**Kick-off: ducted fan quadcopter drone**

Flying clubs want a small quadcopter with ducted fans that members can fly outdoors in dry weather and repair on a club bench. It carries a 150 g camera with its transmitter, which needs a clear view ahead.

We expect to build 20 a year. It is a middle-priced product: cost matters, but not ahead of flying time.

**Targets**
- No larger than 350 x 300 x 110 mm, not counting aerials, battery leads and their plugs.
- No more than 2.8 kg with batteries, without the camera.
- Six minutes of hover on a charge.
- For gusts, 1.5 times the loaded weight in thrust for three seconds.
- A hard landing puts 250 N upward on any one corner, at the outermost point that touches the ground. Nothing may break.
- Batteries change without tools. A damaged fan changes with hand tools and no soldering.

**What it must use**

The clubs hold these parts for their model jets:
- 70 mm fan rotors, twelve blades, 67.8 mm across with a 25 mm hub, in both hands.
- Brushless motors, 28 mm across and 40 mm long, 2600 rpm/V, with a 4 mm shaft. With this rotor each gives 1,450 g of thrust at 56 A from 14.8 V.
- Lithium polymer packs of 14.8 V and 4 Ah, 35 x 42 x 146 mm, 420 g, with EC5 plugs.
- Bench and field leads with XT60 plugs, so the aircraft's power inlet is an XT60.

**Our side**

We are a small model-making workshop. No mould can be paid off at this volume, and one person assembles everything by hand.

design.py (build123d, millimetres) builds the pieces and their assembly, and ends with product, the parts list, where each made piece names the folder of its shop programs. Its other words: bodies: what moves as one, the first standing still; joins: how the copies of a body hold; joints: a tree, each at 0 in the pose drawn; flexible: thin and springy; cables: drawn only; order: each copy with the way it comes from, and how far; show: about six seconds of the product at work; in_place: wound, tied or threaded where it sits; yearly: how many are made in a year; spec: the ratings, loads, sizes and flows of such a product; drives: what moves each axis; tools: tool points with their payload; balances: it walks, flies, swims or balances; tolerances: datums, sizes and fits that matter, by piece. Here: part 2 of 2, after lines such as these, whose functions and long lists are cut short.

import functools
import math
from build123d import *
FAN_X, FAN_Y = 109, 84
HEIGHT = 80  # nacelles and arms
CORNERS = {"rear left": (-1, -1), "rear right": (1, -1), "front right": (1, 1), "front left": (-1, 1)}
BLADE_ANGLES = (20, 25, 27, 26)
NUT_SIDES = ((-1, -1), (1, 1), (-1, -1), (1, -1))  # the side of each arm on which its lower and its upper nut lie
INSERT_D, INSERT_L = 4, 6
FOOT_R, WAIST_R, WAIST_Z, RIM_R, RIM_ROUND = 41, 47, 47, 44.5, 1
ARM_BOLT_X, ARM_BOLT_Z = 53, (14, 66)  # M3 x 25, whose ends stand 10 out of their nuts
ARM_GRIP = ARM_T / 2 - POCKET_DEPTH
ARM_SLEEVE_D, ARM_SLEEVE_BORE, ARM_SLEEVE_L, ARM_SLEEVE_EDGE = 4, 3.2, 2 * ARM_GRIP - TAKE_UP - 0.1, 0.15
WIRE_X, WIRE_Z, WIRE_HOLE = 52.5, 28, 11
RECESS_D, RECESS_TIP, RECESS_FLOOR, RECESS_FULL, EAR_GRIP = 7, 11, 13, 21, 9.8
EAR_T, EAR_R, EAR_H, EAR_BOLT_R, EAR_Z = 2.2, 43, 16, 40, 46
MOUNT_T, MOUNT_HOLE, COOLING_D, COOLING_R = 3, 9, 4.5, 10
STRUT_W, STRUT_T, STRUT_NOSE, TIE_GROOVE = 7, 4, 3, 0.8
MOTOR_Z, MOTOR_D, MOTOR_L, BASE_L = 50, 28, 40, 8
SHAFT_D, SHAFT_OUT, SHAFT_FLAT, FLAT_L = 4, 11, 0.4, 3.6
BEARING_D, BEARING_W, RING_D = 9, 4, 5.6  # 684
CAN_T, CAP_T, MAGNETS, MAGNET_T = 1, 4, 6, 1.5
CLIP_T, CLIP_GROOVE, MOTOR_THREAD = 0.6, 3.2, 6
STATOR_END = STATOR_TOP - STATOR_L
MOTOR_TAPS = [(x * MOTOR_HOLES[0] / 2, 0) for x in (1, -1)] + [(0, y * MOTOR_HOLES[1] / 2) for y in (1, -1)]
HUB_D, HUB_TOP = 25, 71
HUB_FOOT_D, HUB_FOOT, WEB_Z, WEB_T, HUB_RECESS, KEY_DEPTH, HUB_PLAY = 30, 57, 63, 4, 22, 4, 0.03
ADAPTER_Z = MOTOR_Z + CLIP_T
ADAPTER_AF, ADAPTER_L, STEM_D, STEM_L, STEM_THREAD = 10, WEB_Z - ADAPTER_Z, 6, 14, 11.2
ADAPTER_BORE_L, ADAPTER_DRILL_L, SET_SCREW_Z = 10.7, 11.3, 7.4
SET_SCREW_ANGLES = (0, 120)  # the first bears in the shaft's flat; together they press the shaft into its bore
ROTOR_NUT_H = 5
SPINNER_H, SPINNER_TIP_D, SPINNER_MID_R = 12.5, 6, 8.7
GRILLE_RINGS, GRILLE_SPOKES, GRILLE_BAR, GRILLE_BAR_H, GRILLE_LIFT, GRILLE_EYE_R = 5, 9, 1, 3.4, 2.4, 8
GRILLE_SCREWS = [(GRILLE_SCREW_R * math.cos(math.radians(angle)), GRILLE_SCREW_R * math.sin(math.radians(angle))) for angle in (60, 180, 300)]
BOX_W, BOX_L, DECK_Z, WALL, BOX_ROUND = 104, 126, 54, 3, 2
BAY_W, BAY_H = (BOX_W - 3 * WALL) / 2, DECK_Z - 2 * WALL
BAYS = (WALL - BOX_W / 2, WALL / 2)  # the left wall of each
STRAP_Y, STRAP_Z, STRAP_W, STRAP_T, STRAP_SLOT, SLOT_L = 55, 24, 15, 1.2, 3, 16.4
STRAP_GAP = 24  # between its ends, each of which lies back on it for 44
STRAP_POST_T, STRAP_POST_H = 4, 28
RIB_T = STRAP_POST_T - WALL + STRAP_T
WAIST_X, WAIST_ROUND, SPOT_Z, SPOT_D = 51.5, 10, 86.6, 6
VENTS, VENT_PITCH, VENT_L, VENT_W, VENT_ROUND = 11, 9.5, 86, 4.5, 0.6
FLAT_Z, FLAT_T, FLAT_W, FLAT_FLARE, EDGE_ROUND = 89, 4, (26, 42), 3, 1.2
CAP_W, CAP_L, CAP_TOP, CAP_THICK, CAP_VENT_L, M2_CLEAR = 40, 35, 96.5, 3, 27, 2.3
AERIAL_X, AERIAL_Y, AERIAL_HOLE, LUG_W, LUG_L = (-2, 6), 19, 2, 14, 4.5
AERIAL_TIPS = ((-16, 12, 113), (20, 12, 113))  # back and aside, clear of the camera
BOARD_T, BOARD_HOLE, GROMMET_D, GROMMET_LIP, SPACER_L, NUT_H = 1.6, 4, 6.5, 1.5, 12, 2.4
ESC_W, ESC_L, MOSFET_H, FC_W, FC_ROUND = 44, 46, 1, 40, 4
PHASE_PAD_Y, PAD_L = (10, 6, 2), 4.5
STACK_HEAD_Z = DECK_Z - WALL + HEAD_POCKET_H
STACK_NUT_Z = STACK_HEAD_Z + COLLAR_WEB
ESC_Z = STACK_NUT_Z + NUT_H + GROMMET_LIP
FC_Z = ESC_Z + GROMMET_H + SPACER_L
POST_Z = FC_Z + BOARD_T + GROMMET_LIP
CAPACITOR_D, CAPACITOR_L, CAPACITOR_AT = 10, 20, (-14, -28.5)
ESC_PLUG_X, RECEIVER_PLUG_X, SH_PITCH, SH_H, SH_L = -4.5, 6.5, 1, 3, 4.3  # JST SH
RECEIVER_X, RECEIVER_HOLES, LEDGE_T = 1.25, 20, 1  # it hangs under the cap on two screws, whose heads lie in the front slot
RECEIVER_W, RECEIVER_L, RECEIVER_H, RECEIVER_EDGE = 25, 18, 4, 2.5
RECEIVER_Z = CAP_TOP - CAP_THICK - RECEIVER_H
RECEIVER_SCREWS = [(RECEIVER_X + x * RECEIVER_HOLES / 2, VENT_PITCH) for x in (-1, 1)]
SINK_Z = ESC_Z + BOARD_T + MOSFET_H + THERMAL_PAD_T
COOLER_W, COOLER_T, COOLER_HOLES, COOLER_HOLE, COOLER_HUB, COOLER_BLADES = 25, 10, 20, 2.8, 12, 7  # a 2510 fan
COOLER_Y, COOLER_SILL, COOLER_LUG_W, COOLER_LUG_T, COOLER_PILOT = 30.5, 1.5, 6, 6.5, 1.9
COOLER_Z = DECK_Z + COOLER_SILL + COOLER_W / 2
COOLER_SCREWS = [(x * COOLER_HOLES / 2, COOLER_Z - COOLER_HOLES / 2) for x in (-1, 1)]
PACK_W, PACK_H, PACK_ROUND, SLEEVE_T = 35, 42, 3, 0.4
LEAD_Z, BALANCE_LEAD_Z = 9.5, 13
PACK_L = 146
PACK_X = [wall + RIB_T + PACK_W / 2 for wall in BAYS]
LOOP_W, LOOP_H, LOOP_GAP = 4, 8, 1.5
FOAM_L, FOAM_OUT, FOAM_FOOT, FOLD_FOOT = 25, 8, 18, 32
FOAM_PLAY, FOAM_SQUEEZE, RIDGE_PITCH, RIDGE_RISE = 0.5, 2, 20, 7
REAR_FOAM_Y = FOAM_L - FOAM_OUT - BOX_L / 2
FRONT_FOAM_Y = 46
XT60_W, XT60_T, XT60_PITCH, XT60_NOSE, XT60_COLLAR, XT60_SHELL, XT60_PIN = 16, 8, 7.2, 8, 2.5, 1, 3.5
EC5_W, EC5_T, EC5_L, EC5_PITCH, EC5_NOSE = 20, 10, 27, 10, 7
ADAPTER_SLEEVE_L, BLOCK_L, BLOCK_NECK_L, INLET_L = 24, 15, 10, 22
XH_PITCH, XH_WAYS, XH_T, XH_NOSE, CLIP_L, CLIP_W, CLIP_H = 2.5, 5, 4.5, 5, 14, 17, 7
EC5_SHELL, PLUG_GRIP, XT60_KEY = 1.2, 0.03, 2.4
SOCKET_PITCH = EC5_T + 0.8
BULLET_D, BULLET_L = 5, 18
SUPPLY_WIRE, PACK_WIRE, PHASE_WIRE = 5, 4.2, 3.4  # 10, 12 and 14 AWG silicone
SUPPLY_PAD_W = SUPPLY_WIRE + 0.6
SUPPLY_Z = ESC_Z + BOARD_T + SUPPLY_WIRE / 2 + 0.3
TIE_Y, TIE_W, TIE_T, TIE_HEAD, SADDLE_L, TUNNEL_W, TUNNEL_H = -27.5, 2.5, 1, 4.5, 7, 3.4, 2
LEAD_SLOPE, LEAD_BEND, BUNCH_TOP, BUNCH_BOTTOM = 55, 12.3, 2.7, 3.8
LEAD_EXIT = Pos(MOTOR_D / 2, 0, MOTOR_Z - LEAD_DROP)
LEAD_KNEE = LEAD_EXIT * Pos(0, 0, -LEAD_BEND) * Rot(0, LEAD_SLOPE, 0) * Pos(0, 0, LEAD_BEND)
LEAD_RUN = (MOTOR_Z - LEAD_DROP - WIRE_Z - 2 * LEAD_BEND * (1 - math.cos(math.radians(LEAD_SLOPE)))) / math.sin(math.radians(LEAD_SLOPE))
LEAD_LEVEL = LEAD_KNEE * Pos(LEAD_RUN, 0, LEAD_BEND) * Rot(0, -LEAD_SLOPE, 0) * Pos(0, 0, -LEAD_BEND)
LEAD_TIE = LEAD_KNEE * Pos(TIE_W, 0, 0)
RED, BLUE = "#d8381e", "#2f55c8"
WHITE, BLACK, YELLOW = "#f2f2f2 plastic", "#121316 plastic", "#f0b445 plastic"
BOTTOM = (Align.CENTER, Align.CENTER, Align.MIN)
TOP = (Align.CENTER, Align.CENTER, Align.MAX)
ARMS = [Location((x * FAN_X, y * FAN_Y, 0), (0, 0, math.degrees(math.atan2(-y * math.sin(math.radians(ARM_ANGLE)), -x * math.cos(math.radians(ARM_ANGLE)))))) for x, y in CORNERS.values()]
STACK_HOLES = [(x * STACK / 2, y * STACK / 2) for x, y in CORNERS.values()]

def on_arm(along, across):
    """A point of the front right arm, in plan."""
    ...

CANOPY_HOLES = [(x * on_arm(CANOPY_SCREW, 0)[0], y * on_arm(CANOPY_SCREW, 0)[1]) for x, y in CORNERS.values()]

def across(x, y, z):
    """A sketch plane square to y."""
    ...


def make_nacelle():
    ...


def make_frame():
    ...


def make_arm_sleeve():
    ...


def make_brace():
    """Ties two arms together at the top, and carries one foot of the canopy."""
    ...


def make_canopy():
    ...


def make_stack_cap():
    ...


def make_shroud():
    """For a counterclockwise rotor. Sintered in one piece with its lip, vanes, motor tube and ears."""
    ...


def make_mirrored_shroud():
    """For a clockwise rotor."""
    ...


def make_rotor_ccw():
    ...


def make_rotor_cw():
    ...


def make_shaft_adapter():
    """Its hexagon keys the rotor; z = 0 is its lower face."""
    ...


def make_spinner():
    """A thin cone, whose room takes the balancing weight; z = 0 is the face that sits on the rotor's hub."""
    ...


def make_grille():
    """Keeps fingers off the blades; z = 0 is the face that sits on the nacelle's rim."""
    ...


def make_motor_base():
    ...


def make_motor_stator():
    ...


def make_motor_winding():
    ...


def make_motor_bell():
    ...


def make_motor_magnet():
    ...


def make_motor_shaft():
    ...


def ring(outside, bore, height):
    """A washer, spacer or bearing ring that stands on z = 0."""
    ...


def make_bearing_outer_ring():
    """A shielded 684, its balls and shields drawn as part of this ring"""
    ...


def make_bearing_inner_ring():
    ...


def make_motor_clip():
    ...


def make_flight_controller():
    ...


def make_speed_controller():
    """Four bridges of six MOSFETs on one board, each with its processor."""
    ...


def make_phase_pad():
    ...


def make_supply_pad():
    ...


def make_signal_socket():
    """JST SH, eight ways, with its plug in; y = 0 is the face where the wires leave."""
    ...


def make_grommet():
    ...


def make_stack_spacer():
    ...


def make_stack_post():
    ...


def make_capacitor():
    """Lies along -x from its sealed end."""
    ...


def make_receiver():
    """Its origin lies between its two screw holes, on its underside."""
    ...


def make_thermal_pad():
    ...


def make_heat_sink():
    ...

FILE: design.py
def make_cooling_fan():
    """It blows toward -z, and z = 0 is its outlet. Frame and impeller are drawn as one piece"""
    bore = COOLER_W - 1.6
    with BuildPart() as fan:
        with BuildSketch():
            RectangleRounded(COOLER_W, COOLER_W, 2)
            Circle(bore / 2, mode=Mode.SUBTRACT)
            with GridLocations(COOLER_HOLES, COOLER_HOLES, 2, 2):
                Circle(COOLER_HOLE / 2, mode=Mode.SUBTRACT)
        extrude(amount=COOLER_T)
        with BuildSketch():  # spokes
            with PolarLocations(0, 2):
                Rectangle(bore + 0.5, 1.2, rotation=30)
                Rectangle(1.2, bore + 0.5, rotation=30)
        extrude(amount=1.5)
        Cylinder(COOLER_HUB / 2, COOLER_T - 0.5, align=BOTTOM)
        with BuildSketch(Plane.YZ.offset(COOLER_HUB / 2 - 1)):
            with Locations((0, COOLER_T / 2 + 0.7)):
                Rectangle(7, 0.7, rotation=50)
        blade = extrude(amount=(bore - COOLER_HUB) / 2, mode=Mode.PRIVATE)
        with PolarLocations(0, COOLER_BLADES):
            add(blade)
    return fan.part


def cable_tie(width, height):
    """Closed round a bundle that stands on z = 0 and runs along y, its tail cut off."""
    with BuildPart() as tie:
        with BuildSketch(Plane.XZ) as loop:
            Rectangle(width, height, align=(Align.CENTER, Align.MIN))
            fillet(loop.vertices().group_by(Axis.Y)[-1], SUPPLY_WIRE / 2)
            inside = loop.sketch_local
            offset(amount=TIE_T)
            add(inside, mode=Mode.SUBTRACT)
        extrude(amount=TIE_W / 2, both=True)
        with Locations((width / 2, 0, 0)):
            Box(TIE_HEAD, TIE_HEAD, TIE_HEAD, align=(Align.MIN, Align.CENTER, Align.MIN))
    return tie.part


def make_cable_tie():
    """Through the saddle and over the inlet's leads."""
    return cable_tie(XT60_PITCH + SUPPLY_WIRE, SUPPLY_Z + SUPPLY_WIRE / 2 - DECK_Z - TUNNEL_H)


def make_lead_tie():
    """Round the shroud's strut and a motor's three leads; it keeps them off the bell."""
    return cable_tie(STRUT_W, STRUT_T - TIE_GROOVE + BUNCH_TOP + BUNCH_BOTTOM)


# ---------------------------------------------------------------- packs

def make_pack():
    with BuildPart() as pack:
        Box(PACK_W, PACK_L, PACK_H, align=BOTTOM)
        fillet(pack.edges(), PACK_ROUND)
        # the shrink sleeve stops short of the middle of each end
        with BuildSketch(across(0, PACK_L / 2, PACK_H / 2), across(0, -PACK_L / 2, PACK_H / 2)):
            RectangleRounded(PACK_W - 3 * PACK_ROUND, PACK_H - 3 * PACK_ROUND, 2 * PACK_ROUND)
        extrude(amount=-SLEEVE_T, mode=Mode.SUBTRACT)
    return pack.part


def foam_corners(foot):
    """The foam over and beside a pack, seen from the rear, from the bay's lower left corner."""
    x, z = RIB_T + PACK_W + FOAM_PLAY, PACK_H + FOAM_PLAY
    return [(RIB_T, z), (x, z), (x, foot - WALL), (BAY_W, foot - WALL), (BAY_W, BAY_H), (RIB_T, BAY_H)]


def foam_ridges(foot):
    """Two ridges on top of the pack and one at its side; as cut, before the pack squeezes the foam there by a quarter."""
    x, z = foam_corners(foot)[1]
    with BuildSketch() as ridges:
        with Locations(*[(RIB_T + (PACK_W + side * RIDGE_PITCH) / 2, z) for side in (-1, 1)], (x, foot - WALL + RIDGE_RISE)):
            Circle(FOAM_PLAY + FOAM_SQUEEZE)
    return ridges.sketch


def make_foam_pad():
    with BuildPart() as pad:
        with BuildSketch() as outline:
            Polygon(*foam_corners(FOAM_FOOT), align=None)
            fillet(outline.vertices(), BOX_ROUND)
            add(foam_ridges(FOAM_FOOT))
        extrude(amount=FOAM_L)
    return pad.part


def make_looped_foam_pad():
    """Its side is a loop, cut as one outline instead of being folded"""
    corners = foam_corners(FOLD_FOOT)
    width = BAY_W - corners[1][0]
    with BuildPart() as pad:
        with BuildSketch() as outline:
            Polygon(*corners, align=None)
            fillet(outline.vertices().group_by(Axis.Y)[0], width / 2 - 0.5)
            fillet(outline.vertices().group_by(Axis.Y)[-1].sort_by(Axis.X)[-1], BOX_ROUND)
            fillet(outline.vertices().group_by(Axis.X)[0], BOX_ROUND)
            add(foam_ridges(FOLD_FOOT))
            with Locations((BAY_W - width / 2, FOLD_FOOT - WALL + width / 3)):
                RectangleRounded(LOOP_W, LOOP_H, LOOP_W / 2 - 0.1, align=(Align.CENTER, Align.MIN), mode=Mode.SUBTRACT)
            with Locations((BAY_W - width / 2, FOLD_FOOT - WALL + LOOP_H)):
                Rectangle(LOOP_GAP, BAY_H, rotation=15, align=(Align.CENTER, Align.MIN), mode=Mode.SUBTRACT)
        extrude(amount=FOAM_L)
    return pad.part


def make_strap():
    """Runs across the ends of both packs; each end goes round a post of the frame and back onto itself. Its layers are drawn as one"""
    x, end, slot = BOX_W / 2, -BOX_L / 2, -STRAP_Y - STRAP_SLOT / 2
    held = [(-x, slot), (-x, end), (PACK_X[0] - PACK_W / 2 + 1.5, -PACK_L / 2), (PACK_X[1] + PACK_W / 2 - 1.5, -PACK_L / 2), (x, end), (x, slot)]
    posts = [(side * (x - STRAP_POST_T / 2), (end + slot) / 2) for side in (1, -1)]
    with BuildSketch() as ends:
        Polygon(*held, align=None)
        offset(amount=2 * STRAP_T)
        with Locations((0, end)):
            Rectangle(2 * (x + STRAP_T), PACK_L, align=(Align.CENTER, Align.MAX), mode=Mode.INTERSECT)
        Rectangle(STRAP_GAP, 2 * PACK_L, mode=Mode.SUBTRACT)
    with BuildPart() as strap:
        with BuildSketch():
            Polygon(*held, align=None)
            offset(amount=STRAP_T)
            add(ends)
            Polygon(*held, align=None, mode=Mode.SUBTRACT)
            with Locations((0, slot)):
                Rectangle(2 * BOX_W, 4 * STRAP_T, mode=Mode.SUBTRACT)
            with Locations(*posts):
                RectangleRounded(STRAP_POST_T + 2 * STRAP_T, slot - end + 2 * STRAP_T, STRAP_T / 2)
                Rectangle(STRAP_POST_T, slot - end, mode=Mode.SUBTRACT)
        extrude(amount=STRAP_W / 2, both=True)
    return strap.part


# ---------------------------------------------------------------- plugs: x points to the nose, y is the wide way

def xt60(shrink=0):
    """The keyed outline of an XT60; the bevelled end is the negative pole."""
    w, t, key = XT60_W / 2 - shrink, XT60_T / 2 - shrink, XT60_KEY - shrink / 2
    with BuildSketch() as outline:
        Polygon((-w, -t), (w - key, -t), (w, key - t), (w, t - key), (w - key, t), (-w, t), align=None)
    return outline.sketch


def ec5(shrink=0):
    """The keyed outline of an EC5: a round barrel, and one with flats, which is the positive pole."""
    r = EC5_T / 2 - shrink
    with BuildSketch() as outline:
        with Locations((-EC5_PITCH / 2, 0)):
            Circle(r)
        with Locations((EC5_PITCH / 2, 0)):
            RectangleRounded(2 * r, 2 * r, r / 2)
        Rectangle(EC5_PITCH, r * 1.2)
    return outline.sketch


def make_pack_plug():
    with BuildPart() as plug:
        with BuildSketch(Plane.YZ):
            add(ec5())
        extrude(amount=EC5_L)
        with BuildSketch(Plane.YZ.offset(EC5_L)):
            add(ec5(EC5_SHELL))
        extrude(amount=EC5_NOSE)
        for k in range(5):  # grip
            with BuildSketch(Plane.YZ.offset(1 + 1.6 * k)):
                Rectangle(2 * EC5_W, 2 * EC5_T)
                add(ec5(0.4), mode=Mode.SUBTRACT)
            extrude(amount=0.7, mode=Mode.SUBTRACT)
    return plug.part


def shrunk(rows):
    """A shrink sleeve through rows of x, width and thickness."""
    with BuildPart() as sleeve:
        for x, w, t in rows:
            with BuildSketch(Plane.YZ.offset(x)):
                RectangleRounded(w, t, min(w, t) / 5)
        loft(ruled=True)
    return sleeve.part


def make_plug_adapter():
    """An EC5 and an XT60 soldered back to back, in shrink sleeve."""
    wide, narrow = (EC5_W + 0.6, EC5_T + 0.6), (XT60_W + 0.6, XT60_T + 0.6)
    with BuildPart() as adapter:
        add(shrunk([(0, *wide), (9, *wide), (11, 17, 8), (14, 13.5, 6.5), (16, 14, 7), (17.5, *narrow), (ADAPTER_SLEEVE_L, *narrow)]))
        with BuildSketch(Plane.YZ):
            add(ec5(EC5_SHELL + PLUG_GRIP))
        extrude(amount=EC5_NOSE, mode=Mode.SUBTRACT)
    return adapter.part


def make_xt60_nose():
    with BuildPart() as nose:
        with BuildSketch(Plane.YZ):
            add(xt60())
        extrude(amount=XT60_COLLAR)
        with BuildSketch(Plane.YZ.offset(XT60_COLLAR)):
            add(xt60(XT60_SHELL))
            with GridLocations(XT60_PITCH, 0, 2, 1):
                Circle(XT60_PIN / 2, mode=Mode.SUBTRACT)
            with GridLocations(0, XT60_T - 2 * XT60_SHELL, 1, 2):
                Rectangle(1.4, 1.6, mode=Mode.SUBTRACT)
        extrude(amount=XT60_NOSE)
    return nose.part


def twin_xt60(grow=0):
    """The outline round two XT60 side by side."""
    with BuildSketch() as outline:
        Rectangle(XT60_W + 2 * grow, SOCKET_PITCH + XT60_T + 2 * grow)
        chamfer(outline.vertices().group_by(Axis.X)[-1], XT60_KEY + grow / 2)
    return outline.sketch


def make_parallel_sockets():
    """Two XT60 shells side by side, without their pins"""
    with BuildPart() as sockets:
        with BuildSketch(Plane.YZ):
            add(twin_xt60())
        extrude(amount=XT60_NOSE + 1)
        with BuildSketch(Plane.YZ):
            with GridLocations(0, SOCKET_PITCH, 1, 2):
                add(xt60(XT60_SHELL + PLUG_GRIP))
        extrude(amount=XT60_NOSE, mode=Mode.SUBTRACT)
    return sockets.part


def make_parallel_adapter():
    narrow = (XT60_W + 0.6, XT60_T + 0.6)
    with BuildPart() as adapter:
        with BuildSketch(Plane.YZ.offset(1)):
            add(twin_xt60(SLEEVE_T))
        extrude(amount=BLOCK_L - 1)
        add(shrunk([(BLOCK_L, XT60_W - 0.4, SOCKET_PITCH + XT60_T - 0.6), (BLOCK_L + 2, 15, 11), (BLOCK_L + 4, 14, 7.5), (BLOCK_L + 5.5, *narrow), (BLOCK_L + BLOCK_NECK_L, *narrow)]))
        with BuildSketch(Plane.YZ):
            add(twin_xt60())
        extrude(amount=XT60_NOSE + 1, mode=Mode.SUBTRACT)
    return adapter.part


def make_inlet_plug():
    """An XT60 with pins, and a sheath over its solder cups."""
    sheath = 7
    with BuildPart() as plug:
        with BuildSketch(Plane.YZ.offset(sheath)):
            add(xt60())
        extrude(amount=INLET_L - sheath)
        with BuildSketch(Plane.YZ.offset(sheath - 0.5)):
            add(xt60(0.5))
        extrude(amount=0.5)
        add(shrunk([(0, XT60_W - 3, XT60_T - 2), (2, XT60_W - 0.4, XT60_T - 0.4), (sheath - 0.5, XT60_W - 0.4, XT60_T - 0.4)]))
        with BuildSketch(Plane.YZ.offset(INLET_L)):
            add(xt60(XT60_SHELL + PLUG_GRIP))
        extrude(amount=-XT60_NOSE, mode=Mode.SUBTRACT)
    return plug.part


def make_inlet_pin():
    with BuildPart() as pin:
        with BuildSketch(Plane.YZ):
            Circle(XT60_PIN / 2)
        extrude(amount=XT60_NOSE - 1)
        fillet(pin.edges().sort_by(Axis.X)[-1], 1)
    return pin.part


def make_balance_plug():
    """A five-way JST XH in its pull clip."""
    with BuildPart() as plug:
        Box(CLIP_L, CLIP_W, CLIP_H, align=(Align.MIN, Align.CENTER, Align.CENTER))
        chamfer(plug.edges().filter_by(Axis.X), 1.5)
        with BuildSketch(Plane.YZ.offset(CLIP_L)):
            Rectangle((XH_WAYS + 0.5) * XH_PITCH, XH_T)
            with GridLocations(XH_PITCH, 0, XH_WAYS, 1):
                Rectangle(1, 1.2, mode=Mode.SUBTRACT)
        extrude(amount=XH_NOSE)
        with BuildSketch(Plane.XY.offset(XH_T / 2)):  # the contacts' latch windows
            with Locations((CLIP_L + XH_NOSE / 2, 0)), GridLocations(0, XH_PITCH, 1, XH_WAYS):
                Rectangle(2, 1)
        extrude(amount=-0.8, mode=Mode.SUBTRACT)
        with Locations((1, 0, CLIP_H / 2)):  # finger ridge
            Box(2, CLIP_W - 4, 1.2)
    return plug.part


def make_bullet_connector():
    """A mated pair in its shrink sleeve, along z, drawn as one piece"""
    with BuildPart() as bullet:
        Cylinder(BULLET_D / 2, BULLET_L, align=BOTTOM)
        chamfer(bullet.edges().filter_by(GeomType.CIRCLE), 0.6)
    return bullet.part


# ---------------------------------------------------------------- screws and nuts

def screw(d, length, head_d, head_h, key, crown):
    with BuildPart() as part:
        Cylinder(head_d / 2, head_h, align=BOTTOM)
        fillet(part.edges().sort_by(Axis.Z)[-1], crown)
        Cylinder(d / 2, length, align=TOP)
        chamfer(part.edges().sort_by(Axis.Z)[0], 0.12 * d)
        with BuildSketch(Plane.XY.offset(head_h)):
            RegularPolygon(key / 2, 6, major_radius=False)
        extrude(amount=-0.55 * head_h, mode=Mode.SUBTRACT)
    return part.part


def make_cap_screw(length):
    return screw(3, length, 5.5, 3, 2.5, 0.3)


def make_button_screw(length):
    return screw(3, length, 5.7, 1.65, 2, 1.4)


def make_flanged_screw(length):
    with BuildPart() as part:
        add(screw(3, length, 5.2, 1.65, 2, 1))
        add(ring(6.9, 4, 0.6))
    return part.part


def pan_screw(d, length, head_d, head_h, point):
    with BuildPart() as part:
        Cylinder(head_d / 2, head_h, align=BOTTOM)
        fillet(part.edges().sort_by(Axis.Z)[-1], 0.58 * head_h)
        Cylinder(d / 2, length, align=TOP)
        chamfer(part.edges().sort_by(Axis.Z)[0], point)
        with BuildSketch(Plane.XY.offset(head_h)):
            Rectangle(0.9 * d, 0.23 * d)
            Rectangle(0.23 * d, 0.9 * d)
        extrude(amount=-0.58 * head_h, mode=Mode.SUBTRACT)
    return part.part


def make_pan_screw(length):
    return pan_screw(3, length, 5.6, 2.4, 0.36)


def make_m2_screw():
    return pan_screw(2, 8, 4, 1.6, 0.24)


def make_tapping_screw():
    return pan_screw(2.2, 16, 4.2, 1.8, 0.9)


def make_set_screw():
    with BuildPart() as part:
        Cylinder(1.5, 3, align=TOP)
        chamfer(part.edges().sort_by(Axis.Z)[0], 0.36)
        with BuildSketch():
            RegularPolygon(0.75, 6, major_radius=False)
        extrude(amount=-1.2, mode=Mode.SUBTRACT)
    return part.part


def make_nut(d, flats, height, collar=0):
    with BuildPart() as nut:
        with BuildSketch():
            RegularPolygon(flats / 2, 6, major_radius=False)
        extrude(amount=height)
        if collar:
            Cylinder(flats / 2 - 0.15, height + collar, align=BOTTOM)
            chamfer(nut.edges().sort_by(Axis.Z)[-1], 0.4)
        Hole(d / 2)
    return nut.part


def make_rotor_nut():
    """Its flange stands in for a washer, which could lie off centre."""
    with BuildPart() as nut:
        add(make_nut(STEM_D, 10, ROTOR_NUT_H, 1.8))
        add(ring(13, STEM_D, 1))
    return nut.part


def make_insert():
    with BuildPart() as insert:
        Cylinder(INSERT_D / 2, INSERT_L, align=TOP)
        Hole(1.5)
    return insert.part


# ---------------------------------------------------------------- places

def aimed(at, heading, pitch=0, roll=0):
    """A plug's place: heading from +x in plan, pitch upward, and roll about its own axis."""
    return Pos(*at) * Rot(0, 0, heading) * Rot(0, -pitch, 0) * Rot(roll, 0, 0)


def on_pad(x, y, heading):
    return Pos(x, y, ESC_Z + BOARD_T) * Rot(0, 0, heading)


MOTORS = [arm * Pos(0, 0, MOTOR_Z) for arm in ARMS]
ROTORS = [Location((x * FAN_X, y * FAN_Y, 0), (0, 0, angle)) for (x, y), angle in zip(CORNERS.values(), BLADE_ANGLES)]
BELLS = [rotor * Pos(0, 0, MOTOR_Z) for rotor in ROTORS]
SET_SCREWS = [rotor * Pos(0, 0, ADAPTER_Z + SET_SCREW_Z) * Rot(0, 0, angle) * Pos(SHAFT_D / 2 - flat + 3, 0, 0) * Rot(0, 90, 0) for rotor in ROTORS for angle, flat in zip(SET_SCREW_ANGLES, (SHAFT_FLAT, 0))]
BEARING_Z = (-BEARING_W, STATOR_END)
# +z of a bolt's place points out of its head, and of a nut's place away from the work
ARM_BOLTS = [arm * Pos(ARM_BOLT_X, 0, z) * Rot(90 * side, 0, 0) for arm, sides in zip(ARMS, NUT_SIDES) for side, z in zip(sides, ARM_BOLT_Z)]
EAR_BOLTS = [arm * Pos(0, y * EAR_BOLT_R, EAR_Z) * Rot(0, -90, 0) for arm in ARMS for y in (1, -1)]
PACK_PLUGS = [aimed((-88, -170, EC5_W / 2 + 0.3), -95, roll=90), aimed((-65, -135, EC5_T / 2), 186, pitch=17, roll=180)]
ADAPTERS = [plug * Pos(EC5_L, 0, 0) for plug in PACK_PLUGS]
PARALLEL = ADAPTERS[0] * Pos(ADAPTER_SLEEVE_L + XT60_COLLAR, 0, -SOCKET_PITCH / 2)
INLET = aimed((4, -51, DECK_Z + XT60_T / 2), -75)
BALANCE_PLUGS = [aimed((-14, -86, 36), -80), aimed((5, -83, 36), -85, pitch=28)]
PHASE_PADS = [on_pad(x * ESC_W / 2, y * pad, 90 - 90 * x) for x, y in CORNERS.values() for pad in PHASE_PAD_Y]
SUPPLY_PADS = [on_pad(x * XT60_PITCH / 2, -ESC_L / 2, -90) for x in (-1, 1)]
# The packs' leads as they lie: colour, pack, place across its end, and way over the floor. Plugged in, the inlet tips 20 degrees over the deck's edge
# onto the foam, and the leads loop back under the adapters and prop them; with bends of three diameters that takes 113 of their 118 to 127.
PACK_LEADS = [(RED, 0, 0, [(-32, -87.5, 8.5), (-37.5, -104, 7), (-45, -123.5, 9.5), (-53.5, -137, 12.5), (-77, -151.5, 14)]),
              ("black", 0, 9, [(-25.5, -91.5, 10), (-41.5, -108, 13.5), (-48.5, -119.5, 15.5), (-57, -142.5, 18.5), (-83, -159, 6.5)]),
              (RED, 1, -2, [(19, -87, 9), (14.5, -101.5, 9), (3.5, -112.5, 8), (-13.5, -122.5, 6), (-34, -126, 3), (-50, -127.5, 2.6)]),
              ("black", 1, 6, [(23.5, -95, 4), (7, -115.5, 2.5), (-15, -127.5, 2.5), (-34, -132, 2.5), (-50.5, -136.5, 2.6)])]
# The phase wires of the front right fan, which the others mirror: colour, place in the bunch (across, up),
# the way from the cheek to the bullet, the bullet's lower end and lean, and the way on to the pad.
PHASES = [("black", (1.8, 1), (86.5, 25.5, 33.5), (80, 17.5, 45), (-0.54, 0, 0.84), [(60.5, 17.5, 75), (50, 16.5, 77), (33, 10.5, 65)]),
          (RED, (-1.8, 1), (82, 23, 30.5), (80.5, 12.5, 41), (-0.28, -0.2, 0.93), [(64.5, 7, 69), (49.5, 8, 69), (35, 6, 62.5)]),
          (BLUE, (0, -2.1), (84, 17.5, 26), (76, 5, 40.5), (-0.2, -0.12, 0.97), [(67, 2, 66), (55.5, 2, 69), (38, 2, 63)])]
WIDE_LOOP = (*PHASES[0][:2], (87.5, 27, 34.5), (84, 18.5, 47.5), (-0.36, -0.16, 0.92), [(67.5, 14, 75.5), (52, 13.5, 76), (34, 10.5, 65)])
FAN_PHASES = [PHASES, PHASES, PHASES, [WIDE_LOOP, *PHASES[1:]]]


def mirrored(p, x, y):
    return Vector(x * p[0], y * p[1], p[2])


BULLETS = [Plane(mirrored(at, x, y), z_dir=mirrored(lean, x, y)).location for (x, y), phases in zip(CORNERS.values(), FAN_PHASES) for _, _, _, at, lean, _ in phases]

if __name__ == "__main__":
    nacelle, sleeve, brace, pack, strap, foam = make_nacelle(), make_arm_sleeve(), make_brace(), make_pack(), make_strap(), make_foam_pad()
    shroud, mirrored_shroud, lead_tie, grille = make_shroud(), make_mirrored_shroud(), make_lead_tie(), make_grille()
    base, stator, winding, bell, magnet, shaft, clip = make_motor_base(), make_motor_stator(), make_motor_winding(), make_motor_bell(), make_motor_magnet(), make_motor_shaft(), make_motor_clip()
    outer, inner, adapter, spinner, ccw, cw = make_bearing_outer_ring(), make_bearing_inner_ring(), make_shaft_adapter(), make_spinner(), make_rotor_ccw(), make_rotor_cw()
    grommet, spacer, post, phase_pad, supply_pad, bullet = make_grommet(), make_stack_spacer(), make_stack_post(), make_phase_pad(), make_supply_pad(), make_bullet_connector()
    pack_plug, plug_adapter, nose, pin, balance_plug = make_pack_plug(), make_plug_adapter(), make_xt60_nose(), make_inlet_pin(), make_balance_plug()
    m3x25, m3x12, m3x8, m2x8, set_screw = make_cap_screw(25), make_button_screw(12), make_flanged_screw(8), make_m2_screw(), make_set_screw()
    canopy_screw, stack_screw, tapping_screw, insert = make_pan_screw(12), make_button_screw(30), make_tapping_screw(), make_insert()
    lock_nut, m3_nut, m2_nut, m6_nut = make_nut(3, 5.5, NUT_H, 1.6), make_nut(3, 5.5, NUT_H), make_nut(2, 4, 1.6), make_rotor_nut()
    flip, upright, forward = Rot(180, 0, 0), Rot(90, 0, 0), Rot(-90, 0, 0)
    assembly = Compound(children=[
        Location((0, 0, 0)) * make_frame(),  # Frame-1
        *[arm * nacelle for arm in ARMS],  # Nacelle
        *[bolt * flip * Pos(0, 0, -ARM_SLEEVE_L / 2) * sleeve for bolt in ARM_BOLTS],  # Arm sleeve
        *[bolt * Pos(0, 0, ARM_GRIP) * m3x25 for bolt in ARM_BOLTS],  # Arm bolt
        *[bolt * flip * Pos(0, 0, ARM_GRIP) * Rot(0, 0, 30) * lock_nut for bolt in ARM_BOLTS],  # Arm lock nut
        *[arm * shroud for arm in ARMS[0::2]],  # Fan shroud
        *[arm * mirrored_shroud for arm in ARMS[1::2]],  # Mirrored fan shroud
        *[arm * LEAD_TIE * Pos(0, 0, BUNCH_TOP + STRUT_T - TIE_GROOVE) * Rot(180, 0, 90) * lead_tie for arm in ARMS],  # Lead tie
        *[bolt * Pos(0, 0, EAR_GRIP) * m3x25 for bolt in EAR_BOLTS],  # Ear bolt
        *[bolt * flip * Pos(0, 0, EAR_GRIP) * lock_nut for bolt in EAR_BOLTS],  # Ear lock nut
        *[motor * base for motor in MOTORS],  # Motor base
        *[motor * stator for motor in MOTORS],  # Motor stator
        *[motor * winding for motor in MOTORS],  # Motor winding
        *[motor * Pos(0, 0, z) * outer for motor in MOTORS for z in BEARING_Z],  # Bearing outer ring
        *[place * Pos(0, 0, z) * inner for place in BELLS for z in BEARING_Z],  # Bearing inner ring
        *[place * bell for place in BELLS],  # Motor bell
        *[place * Rot(0, 0, 360 * k / MAGNETS) * magnet for place in BELLS for k in range(MAGNETS)],  # Motor magnet
        *[place * shaft for place in BELLS],  # Motor shaft
        *[place * clip for place in BELLS],  # Motor clip
        *[motor * Pos(x, y, MOUNT_T) * m3x8 for motor in MOTORS for x, y in MOTOR_TAPS],  # Motor screw, thread lock
        *[rotor * Pos(0, 0, ADAPTER_Z) * Rot(0, 0, 90) * adapter for rotor in ROTORS],  # Shaft adapter
        *[place * set_screw for place in SET_SCREWS],  # Set screw, thread lock
        *[rotor * ccw for rotor in ROTORS[0::2]],  # Fan rotor CCW
        *[rotor * cw for rotor in ROTORS[1::2]],  # Fan rotor CW
        *[rotor * Pos(0, 0, WEB_Z + WEB_T) * m6_nut for rotor in ROTORS],  # Rotor lock nut
        *[rotor * Pos(0, 0, HUB_TOP) * spinner for rotor in ROTORS],  # Spinner
        *[rotor * Pos(0, 0, HUB_TOP + SPINNER_H) * m3x12 for rotor in ROTORS[:3]],  # Spinner screw, thread lock
        ROTORS[3] * Pos(0, 0, HUB_TOP + SPINNER_H) * m3x12,  # Bright spinner screw, thread lock-1
        *[arm * Pos(0, 0, HEIGHT) * grille for arm in ARMS],  # Grille
        *[arm * Pos(x, y, HEIGHT + GRILLE_LIFT + GRILLE_BAR_H) * tapping_screw for arm in ARMS for x, y in GRILLE_SCREWS],  # Grille screw
        *[Pos(x, y, HEIGHT) * insert for x, y in CANOPY_HOLES],  # Insert
        *[Location((0, 0, HEIGHT), (0, 0, angle)) * brace for angle in (180, 0)],  # Brace
        Location((0, 0, 0)) * make_canopy(),  # Canopy-1
        *[Pos(x, y, SPOT_Z) * canopy_screw for x, y in CANOPY_HOLES],  # Canopy screw, nylon patch
        *[Pos(x, y, STACK_HEAD_Z) * flip * stack_screw for x, y in STACK_HOLES],  # Stack screw, nylon patch
        *[Pos(x, y, STACK_NUT_Z) * Rot(0, 0, 30) * m3_nut for x, y in STACK_HOLES],  # Stack nut
        *[Pos(x, y, z - GROMMET_LIP) * grommet for z in (ESC_Z, FC_Z) for x, y in STACK_HOLES],  # Grommet
        Location((0, 0, ESC_Z)) * make_speed_controller(),  # Speed controller board-1
        *[place * phase_pad for place in PHASE_PADS],  # Phase pad
        *[place * supply_pad for place in SUPPLY_PADS],  # Supply pad
        on_pad(ESC_PLUG_X, ESC_L / 2, 0) * make_signal_socket(),  # Signal socket-1
        Location((0, 0, SINK_Z)) * make_thermal_pad(),  # Thermal pad-1
        Location((0, 0, SINK_Z)) * make_heat_sink(),  # Heat sink-1
        Pos(0, COOLER_Y, COOLER_Z) * forward * make_cooling_fan(),  # Cooling fan-1
        *[Pos(x, COOLER_Y + COOLER_T, z) * forward * tapping_screw for x, z in COOLER_SCREWS],  # Cooling fan screw
        Location((*CAPACITOR_AT, DECK_Z + CAPACITOR_D / 2)) * make_capacitor(),  # Capacitor-1
        *[Pos(x, y, ESC_Z + BOARD_T + GROMMET_LIP) * spacer for x, y in STACK_HOLES],  # Stack spacer
        Location((0, 0, FC_Z)) * make_flight_controller(),  # Flight controller board-1
        *[Pos(x, y, POST_Z) * post for x, y in STACK_HOLES],  # Stack post
        Location((0, 0, CAP_TOP - CAP_THICK)) * make_stack_cap(),  # Stack cap-1
        *[Pos(x, y, CAP_TOP) * m2x8 for x, y in STACK_HOLES],  # Cap screw, nylon patch
        Location((RECEIVER_X, VENT_PITCH, RECEIVER_Z)) * make_receiver(),  # Receiver-1
        *[Pos(x, y, CAP_TOP - CAP_THICK + LEDGE_T) * m2x8 for x, y in RECEIVER_SCREWS],  # Receiver screw, nylon patch
        *[Pos(x, y, RECEIVER_Z) * flip * m2_nut for x, y in RECEIVER_SCREWS],  # Receiver nut
        *[place * bullet for place in BULLETS],  # Bullet connector
        INLET * make_inlet_plug(),  # Inlet plug-1
        *[INLET * Pos(INLET_L - XT60_NOSE, y * XT60_PITCH / 2, 0) * pin for y in (-1, 1)],  # Inlet pin
        Location((0, TIE_Y, DECK_Z + TUNNEL_H)) * make_cable_tie(),  # Cable tie-1
        *[Pos(x, 0, WALL) * pack for x in PACK_X],  # Battery pack
        *[Pos(x, y, WALL) * upright * foam for x, y in ((BAYS[0], REAR_FOAM_Y), (BAYS[0], FRONT_FOAM_Y), (BAYS[1], FRONT_FOAM_Y))],  # Foam pad
        Pos(BAYS[1], REAR_FOAM_Y, WALL) * upright * make_looped_foam_pad(),  # Looped foam pad-1
        *[Location((0, 0, STRAP_Z), (angle, 0, 0)) * strap for angle in (0, 180)],  # Strap
        *[place * balance_plug for place in BALANCE_PLUGS],  # Balance plug
        *[place * pack_plug for place in PACK_PLUGS],  # Pack plug
        *[place * plug_adapter for place in ADAPTERS],  # Plug adapter
        *[place * Pos(ADAPTER_SLEEVE_L, 0, 0) * nose for place in ADAPTERS],  # Adapter nose
        PARALLEL * make_parallel_sockets(),  # Parallel sockets-1
        PARALLEL * make_parallel_adapter(),  # Parallel adapter-1
        PARALLEL * Pos(BLOCK_L + BLOCK_NECK_L, 0, 0) * nose,  # Parallel nose-1
    ])


# ---------------------------------------------------------------- wiring

def port(place, x, y, z, way=(1, 0, 0)):
    """A point and a direction on a placed piece."""
    at = (place * Pos(x, y, z)).position
    return at, (place * Pos(x + way[0], y + way[1], z + way[2])).position - at


def wire(d, colour, *stops):
    """A lead through ports and plain points; at a plain point it heads from the stop before to the stop after."""
    points = [Vector(s[0]) if len(s) == 2 else Vector(s) for s in stops]
    ways = [Vector(s[1]) if len(s) == 2 else (points[k] - points[k - 1]).normalized() + (points[k + 1] - points[k]).normalized() for k, s in enumerate(stops)]
    return {"d": d, "finish": f"{colour} plastic", "through": [["frame", [round(v, 2) for v in p], [round(v, 3) for v in w.normalized()]] for p, w in zip(points, ways)]}


def phase_wires():
    """From each motor down under the strut and out through the cheek to a bullet, and from there to a pad."""
    bend = 3.2 * PHASE_WIRE
    for k, ((x, y), arm) in enumerate(zip(CORNERS.values(), ARMS)):
        side = x * y
        for j, (_, (aside, up), out, _, _, on) in enumerate(FAN_PHASES[k]):
            colour = PHASES[j if side > 0 else 2 - j][0]  # two phases change places for a clockwise fan
            bullet, pad, leave = BULLETS[3 * k + j], PHASE_PADS[3 * k + j], WIRE_X + 1.6 - aside
            yield wire(PHASE_WIRE, "black", *[port(arm * place, 0, side * aside, up) for place in (LEAD_EXIT, LEAD_KNEE, LEAD_KNEE * Pos(LEAD_RUN, 0, 0), LEAD_LEVEL)],
                       port(arm, leave - bend, side * aside, WIRE_Z + up), port(arm, leave, side * (aside + bend), WIRE_Z + up, (0, side, 0)),
                       tuple(mirrored(out, x, y)), port(bullet, 0, 0, 0, (0, 0, 1)))
            yield wire(PHASE_WIRE, colour, port(bullet, 0, 0, BULLET_L, (0, 0, 1)), *[tuple(mirrored(p, x, y)) for p in on], port(pad, 0, 0, PHASE_WIRE / 2 + 0.1, (-1, 0, 0)))


def supply_wires():
    end, back = -PACK_L / 2 + SLEEVE_T, (0, -1, 0)
    for colour, pack, x, way in PACK_LEADS:
        pole = 1 if colour == RED else -1
        yield wire(PACK_WIRE, colour, ((PACK_X[pack] + x, end, LEAD_Z), back), *way, port(PACK_PLUGS[pack], 0, pole * EC5_PITCH / 2, 0))
    for colour, side, pad in zip((RED, "black"), (-1, 1), SUPPLY_PADS):
        x = side * XT60_PITCH / 2
        yield wire(SUPPLY_WIRE, colour, ((x, -ESC_L / 2, SUPPLY_Z), back), ((x, TIE_Y - TIE_W / 2, SUPPLY_Z), back), port(INLET, 0, x, 0))
        # the capacitor's legs, one of them over both leads
        leg = ((CAPACITOR_AT[0], CAPACITOR_AT[1] - side * 2.5, DECK_Z + CAPACITOR_D / 2), (1, 0, 0))
        beside, over = port(pad, -PAD_L / 2, -SUPPLY_PAD_W / 2, 2.5, (0, 1, 0)), port(pad, -PAD_L / 2, 0, SUPPLY_PAD_W + 0.4, (-1, 0, -0.15))
        yield wire(0.8, colour, leg, *([beside] if side < 0 else [(-9, -31, 63.5), (-4, -29.5, 68), (2, -26, 67.8), over]))
    for x, plug in zip((PACK_X[0] + 7, PACK_X[1] - 8), BALANCE_PLUGS):
        lean = (plug.position.X - x) / 3
        for k in range(XH_WAYS):
            yield wire(1.2, RED if k == 0 else "black", ((x + (k - 2) * XH_PITCH, end, BALANCE_LEAD_Z), back), ((x + (k - 2) * XH_PITCH + lean, end - 6.5, 22), (lean / 6, 0, 1)), port(plug, 0, (k - 2) * XH_PITCH, 0))


def signal_wires():
    ahead, astern, up = (0, 1, 0), (0, -1, 0), (0, 0, 1)
    low, high, edge, loop = ESC_Z + BOARD_T + SH_H / 2, FC_Z + BOARD_T + SH_H / 2, FC_W / 2, 2.7
    for k, colour in enumerate(("white", "white", "white", "white", "green", "yellow", "black", "red")):
        x = ESC_PLUG_X + (k - 3.5) * SH_PITCH
        yield wire(0.8, colour, ((x, ESC_L / 2, low), ahead), ((x, ESC_L / 2 + 6, (low + high) / 2), up), ((x, ESC_L / 2, high), astern), ((x, edge, high), astern))
    for k, colour in enumerate(("white", "yellow", "black", "red")):
        x = RECEIVER_PLUG_X + (k - 1.5) * SH_PITCH
        yield wire(0.8, colour, ((x, edge, high), ahead), ((x, edge + loop, high + loop), up), ((x, edge, high + 2 * loop), astern), ((x, VENT_PITCH, high + 2 * loop), astern), ((x, VENT_PITCH / 2, RECEIVER_Z), up))
    # the outer two ways of the same plug feed the cooling fan
    for side, colour in ((1, "red"), (-1, "black")):
        yield wire(0.8, colour, ((RECEIVER_PLUG_X + side * 2.5 * SH_PITCH, edge, high), ahead), ((COOLER_W / 2 - 1.5, COOLER_Y, COOLER_Z + 6.5 + side / 2), ahead))
    for x, side, tip in zip(AERIAL_X, (-1, 1), AERIAL_TIPS):
        bend = (x + side * 1.6, AERIAL_Y - 0.8, CAP_TOP + 4)
        lean = tuple(t - b for t, b in zip(tip, bend))
        yield wire(1, "grey", ((x, VENT_PITCH + RECEIVER_EDGE, RECEIVER_Z + 0.8), ahead), ((x, AERIAL_Y - 3.2, RECEIVER_Z + 0.8), ahead), ((x, AERIAL_Y, CAP_TOP - CAP_THICK), up), ((x, AERIAL_Y, CAP_TOP), up),
                   (bend, lean), (tip, lean))


# ---------------------------------------------------------------- product

def copies(name, count, group=0):
    """The names of one fan's copies of a piece, or with group 0 of the first so many."""
    return [f"{name}-{group * count + k + 1}" for k in range(count)]


def rotor_of(k):
    return f"Fan rotor {'CW' if k % 2 else 'CCW'}-{k // 2 + 1}"


def shroud_of(k):
    return f"{'Mirrored fan' if k % 2 else 'Fan'} shroud-{k // 2 + 1}"


def spinner_screw_of(k):
    return "Bright spinner screw, thread lock-1" if k == 3 else f"Spinner screw, thread lock-{k + 1}"


def motor_turning(k):
    return [*copies("Motor bell", 1, k), *copies("Motor shaft", 1, k), *copies("Motor clip", 1, k), *copies("Motor magnet", MAGNETS, k), *copies("Bearing inner ring", 2, k)]

def motor_fixed(k):
    return [*copies("Motor base", 1, k), *copies("Motor stator", 1, k), *copies("Motor winding", 1, k), *copies("Bearing outer ring", 2, k)]


def put(names, way=(0, 0, 1), travel=40):
    return {"put": [names] if isinstance(names, str) else names, "from": [round(v, 4) for v in way], "travel": travel}


def fan_steps(k):
    """One fan is built and balanced aside, lowered into its nacelle, and bolted to its arm."""
    n, down = k + 1, (0, 0, -1)
    out_of = lambda place, way=(0, 0, 1): port(place, 0, 0, 0, way)[1]
    ear = EAR_BOLTS[2 * k]
    return [{"group": f"fan {n}", "steps": [{"put": [shroud_of(k)]}, put(motor_fixed(k) + motor_turning(k), down, 60), put(copies("Motor screw, thread lock", 4, k)), {"put": [f"Lead tie-{n}"], "in_place": "tied"},
                                            put(f"Shaft adapter-{n}"), *[put(f"Set screw, thread lock-{j + 1}", out_of(SET_SCREWS[j]), 6) for j in (2 * k, 2 * k + 1)],
                                            put(rotor_of(k)), put(f"Rotor lock nut-{n}"), put(f"Spinner-{n}"), put(spinner_screw_of(k))]},
            {"group": f"nacelle {n}", "steps": [{"put": [f"Nacelle-{n}"]}, put(f"@fan {n}", travel=80), put(copies("Ear lock nut", 2, k), out_of(ear, down)), put(copies("Ear bolt", 2, k), out_of(ear), 50)]},
            put(f"@nacelle {n}", out_of(ARMS[k], (-1, 0, 0)), 30),
            *[step for j in (2 * k, 2 * k + 1)
              for step in (put(f"Arm sleeve-{j + 1}", out_of(ARM_BOLTS[j]), 15), put(f"Arm lock nut-{j + 1}", out_of(ARM_BOLTS[j], down), 6), put(f"Arm bolt-{j + 1}", out_of(ARM_BOLTS[j]), 28))],
            put(f"Grille-{n}"), put(copies("Grille screw", 3, k))]


MOTOR = "brushless outrunner motor 2840, 2600 rpm/V, 14.8 V, 56 A, 4 mm shaft, sensorless"
ESC = "four-channel brushless speed controller (ESC) 4 x 65 A, 14.8 V, with current shunt, 30.5 x 30.5"

product = {
    "name": "Ducted fan quadcopter drone",
    "yearly": 20,
    "pieces": {
        "Frame": {"folder": "frame", "material": "PETG", "finish": WHITE},
        "Nacelle": {"folder": "nacelle", "material": "PETG", "finish": WHITE},
        "Canopy": {"folder": "canopy", "material": "PETG", "finish": WHITE},
        "Brace": {"folder": "brace", "material": "PETG", "finish": BLACK},
        "Stack cap": {"folder": "stack_cap", "material": "PETG", "finish": BLACK},
        "Fan shroud": {"folder": "fan_shroud", "material": "PA12", "finish": BLACK},
        "Mirrored fan shroud": {"folder": "mirrored_fan_shroud", "material": "PA12", "finish": BLACK},
        "Grille": {"folder": "grille", "material": "PA12", "finish": BLACK},
        "Arm sleeve": {"folder": "arm_sleeve", "material": "stainless steel 304", "finish": "stainless steel"},
        "Shaft adapter": {"folder": "shaft_adapter", "material": "aluminium 7075-T6", "finish": "aluminium"},
        "Spinner": {"folder": "spinner", "material": "aluminium 6061-T6", "finish": "#15161a anodised"},
        "Stack post": {"folder": "stack_post", "material": "aluminium 6061-T6", "finish": "aluminium"},
        "Flight controller board": {"folder": "flight_controller", "material": "FR4", "finish": "green"},
        "Foam pad": {"folder": "foam_pad", "material": "foam", "finish": "#333533 foam"},
        "Looped foam pad": {"folder": "looped_foam_pad", "material": "foam", "finish": "#333533 foam"},
        "Fan rotor CCW": {"bought": "70 mm 12-blade ducted fan rotor, counterclockwise, balanced", "material": "PA6-GF30", "finish": BLACK, "grams": 11},
        "Fan rotor CW": {"bought": "70 mm 12-blade ducted fan rotor, clockwise, balanced", "material": "PA6-GF30", "finish": BLACK, "grams": 11},
        "Motor base": {"bought": MOTOR, "material": "aluminium 6061-T6", "finish": "#27408b paint", "grams": 13,
                       "threads": [{"male": False, "d": 3, "pitch": 0.5, "from": [x, y, 0], "to": [x, y, -MOTOR_THREAD]} for x, y in MOTOR_TAPS]},
        "Motor stator": {"bought": MOTOR, "material": "electrical steel M270-35A", "finish": "steel", "grams": 24},
        "Motor winding": {"bought": MOTOR, "material": "copper", "finish": "copper", "grams": 20},
        "Motor bell": {"bought": MOTOR, "material": "mild steel S235", "finish": "blackened steel", "grams": 24},
        "Motor magnet": {"bought": MOTOR, "material": "neodymium", "finish": "chrome", "grams": 2.5},
        "Motor shaft": {"bought": MOTOR, "material": "stainless steel 420", "finish": "steel", "grams": 5},
        "Motor clip": {"bought": MOTOR, "material": "stainless spring steel 301", "finish": "steel", "grams": 0.1},
        "Bearing outer ring": {"bought": MOTOR, "material": "bearing steel 100Cr6", "finish": "steel", "grams": 0.7},
        "Bearing inner ring": {"bought": MOTOR, "material": "bearing steel 100Cr6", "finish": "steel", "grams": 0.3},
        "Speed controller board": {"bought": ESC, "material": "FR4", "finish": "#1c1e22 plastic", "grams": 16},
        "Phase pad": {"bought": ESC, "material": "copper", "finish": "zinc steel", "grams": 0.3},
        "Supply pad": {"bought": ESC, "material": "copper", "finish": "zinc steel", "grams": 0.7},
        "Signal socket": {"bought": ESC, "material": "PA6", "finish": "#efe9d8 plastic", "grams": 0.3},
        "Capacitor": {"bought": "low-ESR electrolytic capacitor 680 uF 35 V, 10 x 20", "finish": "#20242c plastic", "grams": 3},
        "Receiver": {"bought": "2.4 GHz radio receiver 5 V 0.5 W with two aerials and failsafe", "finish": "#2a2d33 plastic", "grams": 3},
        "Thermal pad": {"bought": "insulating thermal pad 32 x 22 x 0.5, 3 W/mK, adhesive on both sides", "material": "silicone", "finish": "grey rubber", "grams": 0.8},
        "Heat sink": {"bought": "extruded aluminium heat sink 32 x 22 x 12", "material": "aluminium 6063-T6", "finish": "#15161a anodised", "grams": 10},
        "Cooling fan": {"bought": "ball-bearing cooling fan 25 x 25 x 10, 5 V 0.6 W, 5 m3/h", "material": "PBT-GF30", "finish": BLACK, "grams": 7},
        "Lead tie": {"bought": "cable tie 2.5 x 100", "material": "PA6", "finish": BLACK, "flexible": True, "grams": 0.2},
        "Cable tie": {"bought": "cable tie 2.5 x 100", "material": "PA6", "finish": BLACK, "flexible": True, "grams": 0.2},
        "Grommet": {"bought": "M3 damping grommet for 4 mm holes", "material": "silicone", "finish": "#d06a1e rubber", "grams": 0.1},
        "Stack spacer": {"bought": "nylon spacer 3.2 x 6 x 12", "material": "PA6", "finish": BLACK, "grams": 0.3},
        "Battery pack": {"bought": "lithium polymer battery pack 4S 14.8 V 4 Ah 60C", "finish": "#232a33 plastic", "grams": 420},
        "Strap": {"bought": "hook-and-loop strap 15 x 250", "material": "fabric", "finish": "#17191b fabric", "flexible": True, "grams": 2.5},
        "Balance plug": {"bought": "JST XH 5-way balance plug with pull clip", "material": "PA6", "finish": "#e9e6f0 plastic", "grams": 1.5},
        "Pack plug": {"bought": "EC5 plug, 120 A", "material": "PA6", "finish": "#2a3fa8 plastic", "grams": 8},
        "Plug adapter": {"bought": "EC5 to XT60 plug adapter", "material": "PA6", "finish": "#26282b plastic", "grams": 9},
        "Adapter nose": {"bought": "EC5 to XT60 plug adapter", "material": "PA6", "finish": YELLOW, "grams": 3},
        "Parallel adapter": {"bought": "XT60 parallel plug adapter, two into one", "material": "PA6", "finish": "#26282b plastic", "grams": 6},
        "Parallel sockets": {"bought": "XT60 parallel plug adapter, two into one", "material": "PA6", "finish": YELLOW, "grams": 6},
        "Parallel nose": {"bought": "XT60 parallel plug adapter, two into one", "material": "PA6", "finish": YELLOW, "grams": 3},
        "Inlet plug": {"bought": "XT60 plug with sheath, 60 A, 180 A in bursts", "material": "PA6", "finish": "#2b2d30 plastic", "grams": 2},
        "Inlet pin": {"bought": "XT60 plug with sheath, 60 A, 180 A in bursts", "material": "brass C360", "finish": "brass", "grams": 0.5},
        "Bullet connector": {"bought": "3.5 mm bullet plug and socket in shrink sleeve, 60 A", "material": "brass C360", "finish": BLACK, "grams": 1.3},
        "Arm bolt": {"bought": "ISO4762 M3x25", "finish": "stainless steel"},
        "Ear bolt": {"bought": "ISO4762 M3x25", "finish": "stainless steel"},
        "Arm lock nut": {"bought": "ISO10511 M3", "finish": "stainless steel"},
        "Ear lock nut": {"bought": "ISO10511 M3", "finish": "stainless steel"},
        "Motor screw, thread lock": {"bought": "flanged button head screw M3 x 8, ISO 7380-2", "material": "stainless steel 304", "finish": "stainless steel", "grams": 0.7,
                                     "threads": [{"male": True, "d": 3, "pitch": 0.5, "from": [0, 0, 0], "to": [0, 0, -8]}]},
        "Set screw, thread lock": {"bought": "ISO4026 M3x3", "finish": "blackened steel"},
        "Rotor lock nut": {"bought": "aluminium flanged propeller lock nut M6 with nylon insert", "material": "aluminium 7075-T6", "finish": "#15161a anodised", "grams": 1.1,
                           "threads": [{"male": False, "d": STEM_D, "pitch": 1, "from": [0, 0, 0], "to": [0, 0, ROTOR_NUT_H]}]},
        "Spinner screw, thread lock": {"bought": "ISO7380 M3x12", "finish": "blackened steel"},
        "Bright spinner screw, thread lock": {"bought": "ISO7380 M3x12", "finish": "stainless steel"},
        # Liquid thread lock cracks PETG, so the screws that pass through it come with a patch.
        "Canopy screw, nylon patch": {"bought": "ISO7045 M3x12", "finish": "stainless steel"},
        "Insert": {"bought": "INSERT M3x6"},
        "Stack screw, nylon patch": {"bought": "ISO7380 M3x30", "finish": "stainless steel"},
        "Stack nut": {"bought": "ISO4032 M3", "finish": "stainless steel"},
        "Cap screw, nylon patch": {"bought": "ISO7045 M2x8", "finish": "stainless steel"},
        "Receiver screw, nylon patch": {"bought": "ISO7045 M2x8", "finish": "stainless steel"},
        "Receiver nut": {"bought": "ISO4032 M2", "finish": "stainless steel"},
        "Cooling fan screw": {"bought": "TAPPING 2.2x16", "finish": "stainless steel"},
        "Grille screw": {"bought": "TAPPING 2.2x16", "finish": "stainless steel"},
    },
    "bodies": {"frame": ["Frame-1"],
               **{f"rotor {corner}": [*motor_turning(k), f"Shaft adapter-{k + 1}", *copies("Set screw, thread lock", 2, k), rotor_of(k), f"Rotor lock nut-{k + 1}", f"Spinner-{k + 1}", spinner_screw_of(k)]
                  for k, corner in enumerate(CORNERS)}},
    "joins": [*[[name, "Frame-1", "press"] for name in copies("Insert", 4)],  # melted in with a hot tip, and held by a knurl that isn't drawn
              ["Cable tie-1", "Frame-1", "tie"], *[[f"Lead tie-{k + 1}", shroud_of(k), "tie"] for k in range(4)],
              *[[f"Nacelle-{k + 1}", shroud_of(k), "clamp"] for k in range(4)],
              *[[pad, "Frame-1", "glue"] for pad in (*copies("Foam pad", 3), "Looped foam pad-1")],  # self-adhesive, so that it stays when a pack is changed
              ["Capacitor-1", "Frame-1", "glue"], ["Thermal pad-1", "Speed controller board-1", "glue"], ["Heat sink-1", "Thermal pad-1", "glue"],
              # The plugs are pushed together by hand and hold by their contacts' springs
              *[[f"Plug adapter-{n}", f"Pack plug-{n}", "press"] for n in (1, 2)], ["Parallel sockets-1", "Adapter nose-1", "press"]],
    # Each axis points so that its rotor runs the positive way.
    "joints": [{"name": f"fan {corner}", "type": "hinge", "on": "frame", "moves": f"rotor {corner}", "at": [x * FAN_X, y * FAN_Y, MOTOR_Z - BEARING_W / 2], "axis": [0, 0, x * y]} for corner, (x, y) in CORNERS.items()],
    # 3.67 mN m an ampere, less 2.5 A at no load: 45 A rated, 56 A peak; 33,000 rpm under load. Hover takes 0.088 N m.
    "drives": [{"joint": f"fan {corner}", "by": [f"Motor stator-{k + 1}", f"Motor bell-{k + 1}"], "rated": 0.15, "peak": 0.19, "speed": 198000} for k, corner in enumerate(CORNERS)],
    "tools": [{"on": "Canopy-1", "at": [0, 3.5 * VENT_PITCH, FLAT_Z], "payload_kg": 0.15}],
    "balances": True,
    # Pack rail, 14.8 V: two 4 Ah packs in parallel, each by two 12 AWG leads, an EC5 plug and an XT60 adapter into the parallel adapter, and from there
    #   through the XT60 inlet and two tied 10 AWG leads to the speed controller's supply pads, with 680 uF across them. At rest the second pack and
    #   the inlet are unplugged: the plug is the main switch. With copper loss, hover at 2.5 kg draws 66 A for six minutes, and 72 A with the payload.
    #   That is over the steady 60 A of the XT60 that this aircraft has, so its leads are the heaviest that its cups take, and lie in the cooling fan's
    #   stream: 14 W a metre, a rise of 30 K. The flight controller reads the shunt; its limiter allows 180 A, twice the weight in thrust, for 3 s
    #   (a further 14 K) and then 80 A. As in other hobby aircraft this rail has no fuse and the packs no protection circuit: the flight controller
    #   measures their voltage and warns by radio, and calls for landing once 6.4 Ah are drawn.
    # Motors: each has one 65 A channel of the speed controller, three 14 AWG phase wires and three 60 A bullets; 56 A peak. They have no brake, and
    #   no encoder: the controller reads their back EMF.
    # 5 V rail, 0.4 A: the flight controller's buck converter, behind a 1 A fuse and a diode, fed from the pack rail by the eight-way lead, which also
    #   carries the four throttle signals and the shunt's signal. Its six-way plug feeds the receiver (5 V, ground, serial in and out; 0.1 A) and
    #   the cooling fan (5 V, ground; 0.12 A), which runs whenever the packs are plugged in.
    # 3.3 V rail, 0.1 A: a regulator on the 5 V rail, for the processor, gyro and accelerometer on the same board.
    # Stop: the arming switch on the radio, or the receiver's failsafe, takes the throttle signals away, and all four bridges open.
    # The signal leads' JST SH plugs aren't drawn: the leads end at the sockets
    "cables": [*supply_wires(), *phase_wires(), *signal_wires()],
    # Torques count from what a lock nut or patch takes to run: arm bolts 0.3 N m, onto their sleeves; the rotor's nut 1.5 N m;
    #   motor screws 0.15 N m, 9 MPa under their flanges; all other M3 through printed pieces 0.1 N m, 11 MPa.
    # Each finished fan is run up in a balancing stand and trimmed to ISO 21940 G6.3 (0.12 g mm) with epoxy inside the spinner and the hub's skirt.
    #   Spinner and rotor are marked so that they go back as they were, and a 0.25 feeler must pass all blade tips once the nacelle is bolted on.
    "order": [{"put": ["Frame-1"]}, put(copies("Insert", 4), travel=10), put(copies("Stack nut", 4)), put(copies("Stack screw, nylon patch", 4), (0, 0, -1), 85),
              {"group": "speed controller", "steps": [{"put": ["Speed controller board-1", *copies("Phase pad", 12), *copies("Supply pad", 2), "Signal socket-1"]}, put(copies("Grommet", 4), travel=10),
                                                      put("Thermal pad-1"), put("Heat sink-1")]},
              put("@speed controller"), put("Capacitor-1"), put(["Inlet plug-1", *copies("Inlet pin", 2)]), {"put": ["Cable tie-1"], "in_place": "tied"}, put(copies("Stack spacer", 4)),
              {"group": "flight controller", "steps": [{"put": ["Flight controller board-1"]}, put(copies("Grommet", 4, 1), travel=10)]},
              put("@flight controller"), put(copies("Stack post", 4)), put("Cooling fan-1"), put(copies("Cooling fan screw", 2), (0, 1, 0)),
              *[step for k in range(4) for step in fan_steps(k)],
              {"group": "cap", "steps": [{"put": ["Stack cap-1"]}, put("Receiver-1", (0, 0, -1)), put(copies("Receiver screw, nylon patch", 2)), put(copies("Receiver nut", 2), (0, 0, -1))]},
              put(copies("Bullet connector", 12), travel=60), put("@cap"), put(copies("Cap screw, nylon patch", 4)), put(copies("Brace", 2)), put("Canopy-1"), put(copies("Canopy screw, nylon patch", 4)),
              *[{"put": pads, "path": [[-1.5, 0, -1.5], [0, out, 0]]} for pads, out in ((["Foam pad-1", "Looped foam pad-1"], -30), (["Foam pad-2", "Foam pad-3"], 50))],
              {"put": ["Strap-2"], "in_place": "threaded"}, put(copies("Battery pack", 2), (0, -1, 0), 150),
              # The rear strap's left end is threaded before the packs go in, and only its right end after them
              {"put": ["Strap-1"], "in_place": "threaded"}, put(copies("Balance plug", 2), (0, -1, 0)), put(copies("Pack plug", 2), (0, -1, 0)),
              *[put([f"Plug adapter-{k + 1}", f"Adapter nose-{k + 1}"], port(place, 0, 0, 0)[1], 10) for k, place in enumerate(ADAPTERS)],
              put(["Parallel adapter-1", "Parallel sockets-1", "Parallel nose-1"], port(PARALLEL, 0, 0, 0)[1], 12)],
    "show": [{"move": {f"fan {corner}": turn for corner, turn in zip(CORNERS, turns)}, "seconds": 1.5, "steady": True}
             for turns in ((200, 200, 200, 200), (700, 450, 700, 450), (950, 950, 950, 950), (1440, 1440, 1440, 1440))],
    "spec": {"grams": 2490, "volts": 14.8, "watts": 980, "run_hours": 0.1, "rpm": 33000, "use": "outdoor",
             # Each arm is rated for twice its fan's full thrust, and for a landing at 10 g on one nacelle's outer foot.
             "loads": [{"on": "Nacelle-1", "newtons": 30, "way": [0, 0, 1], "at": [-FAN_X, -FAN_Y, EAR_Z]},
                       {"on": "Nacelle-3", "newtons": 250, "way": [0, 0, 1], "at": [*on_arm(WALL - FOOT_R, 0), 0]}]},
    "tolerances": {"together": [["Frame", "Nacelle"]]},
}
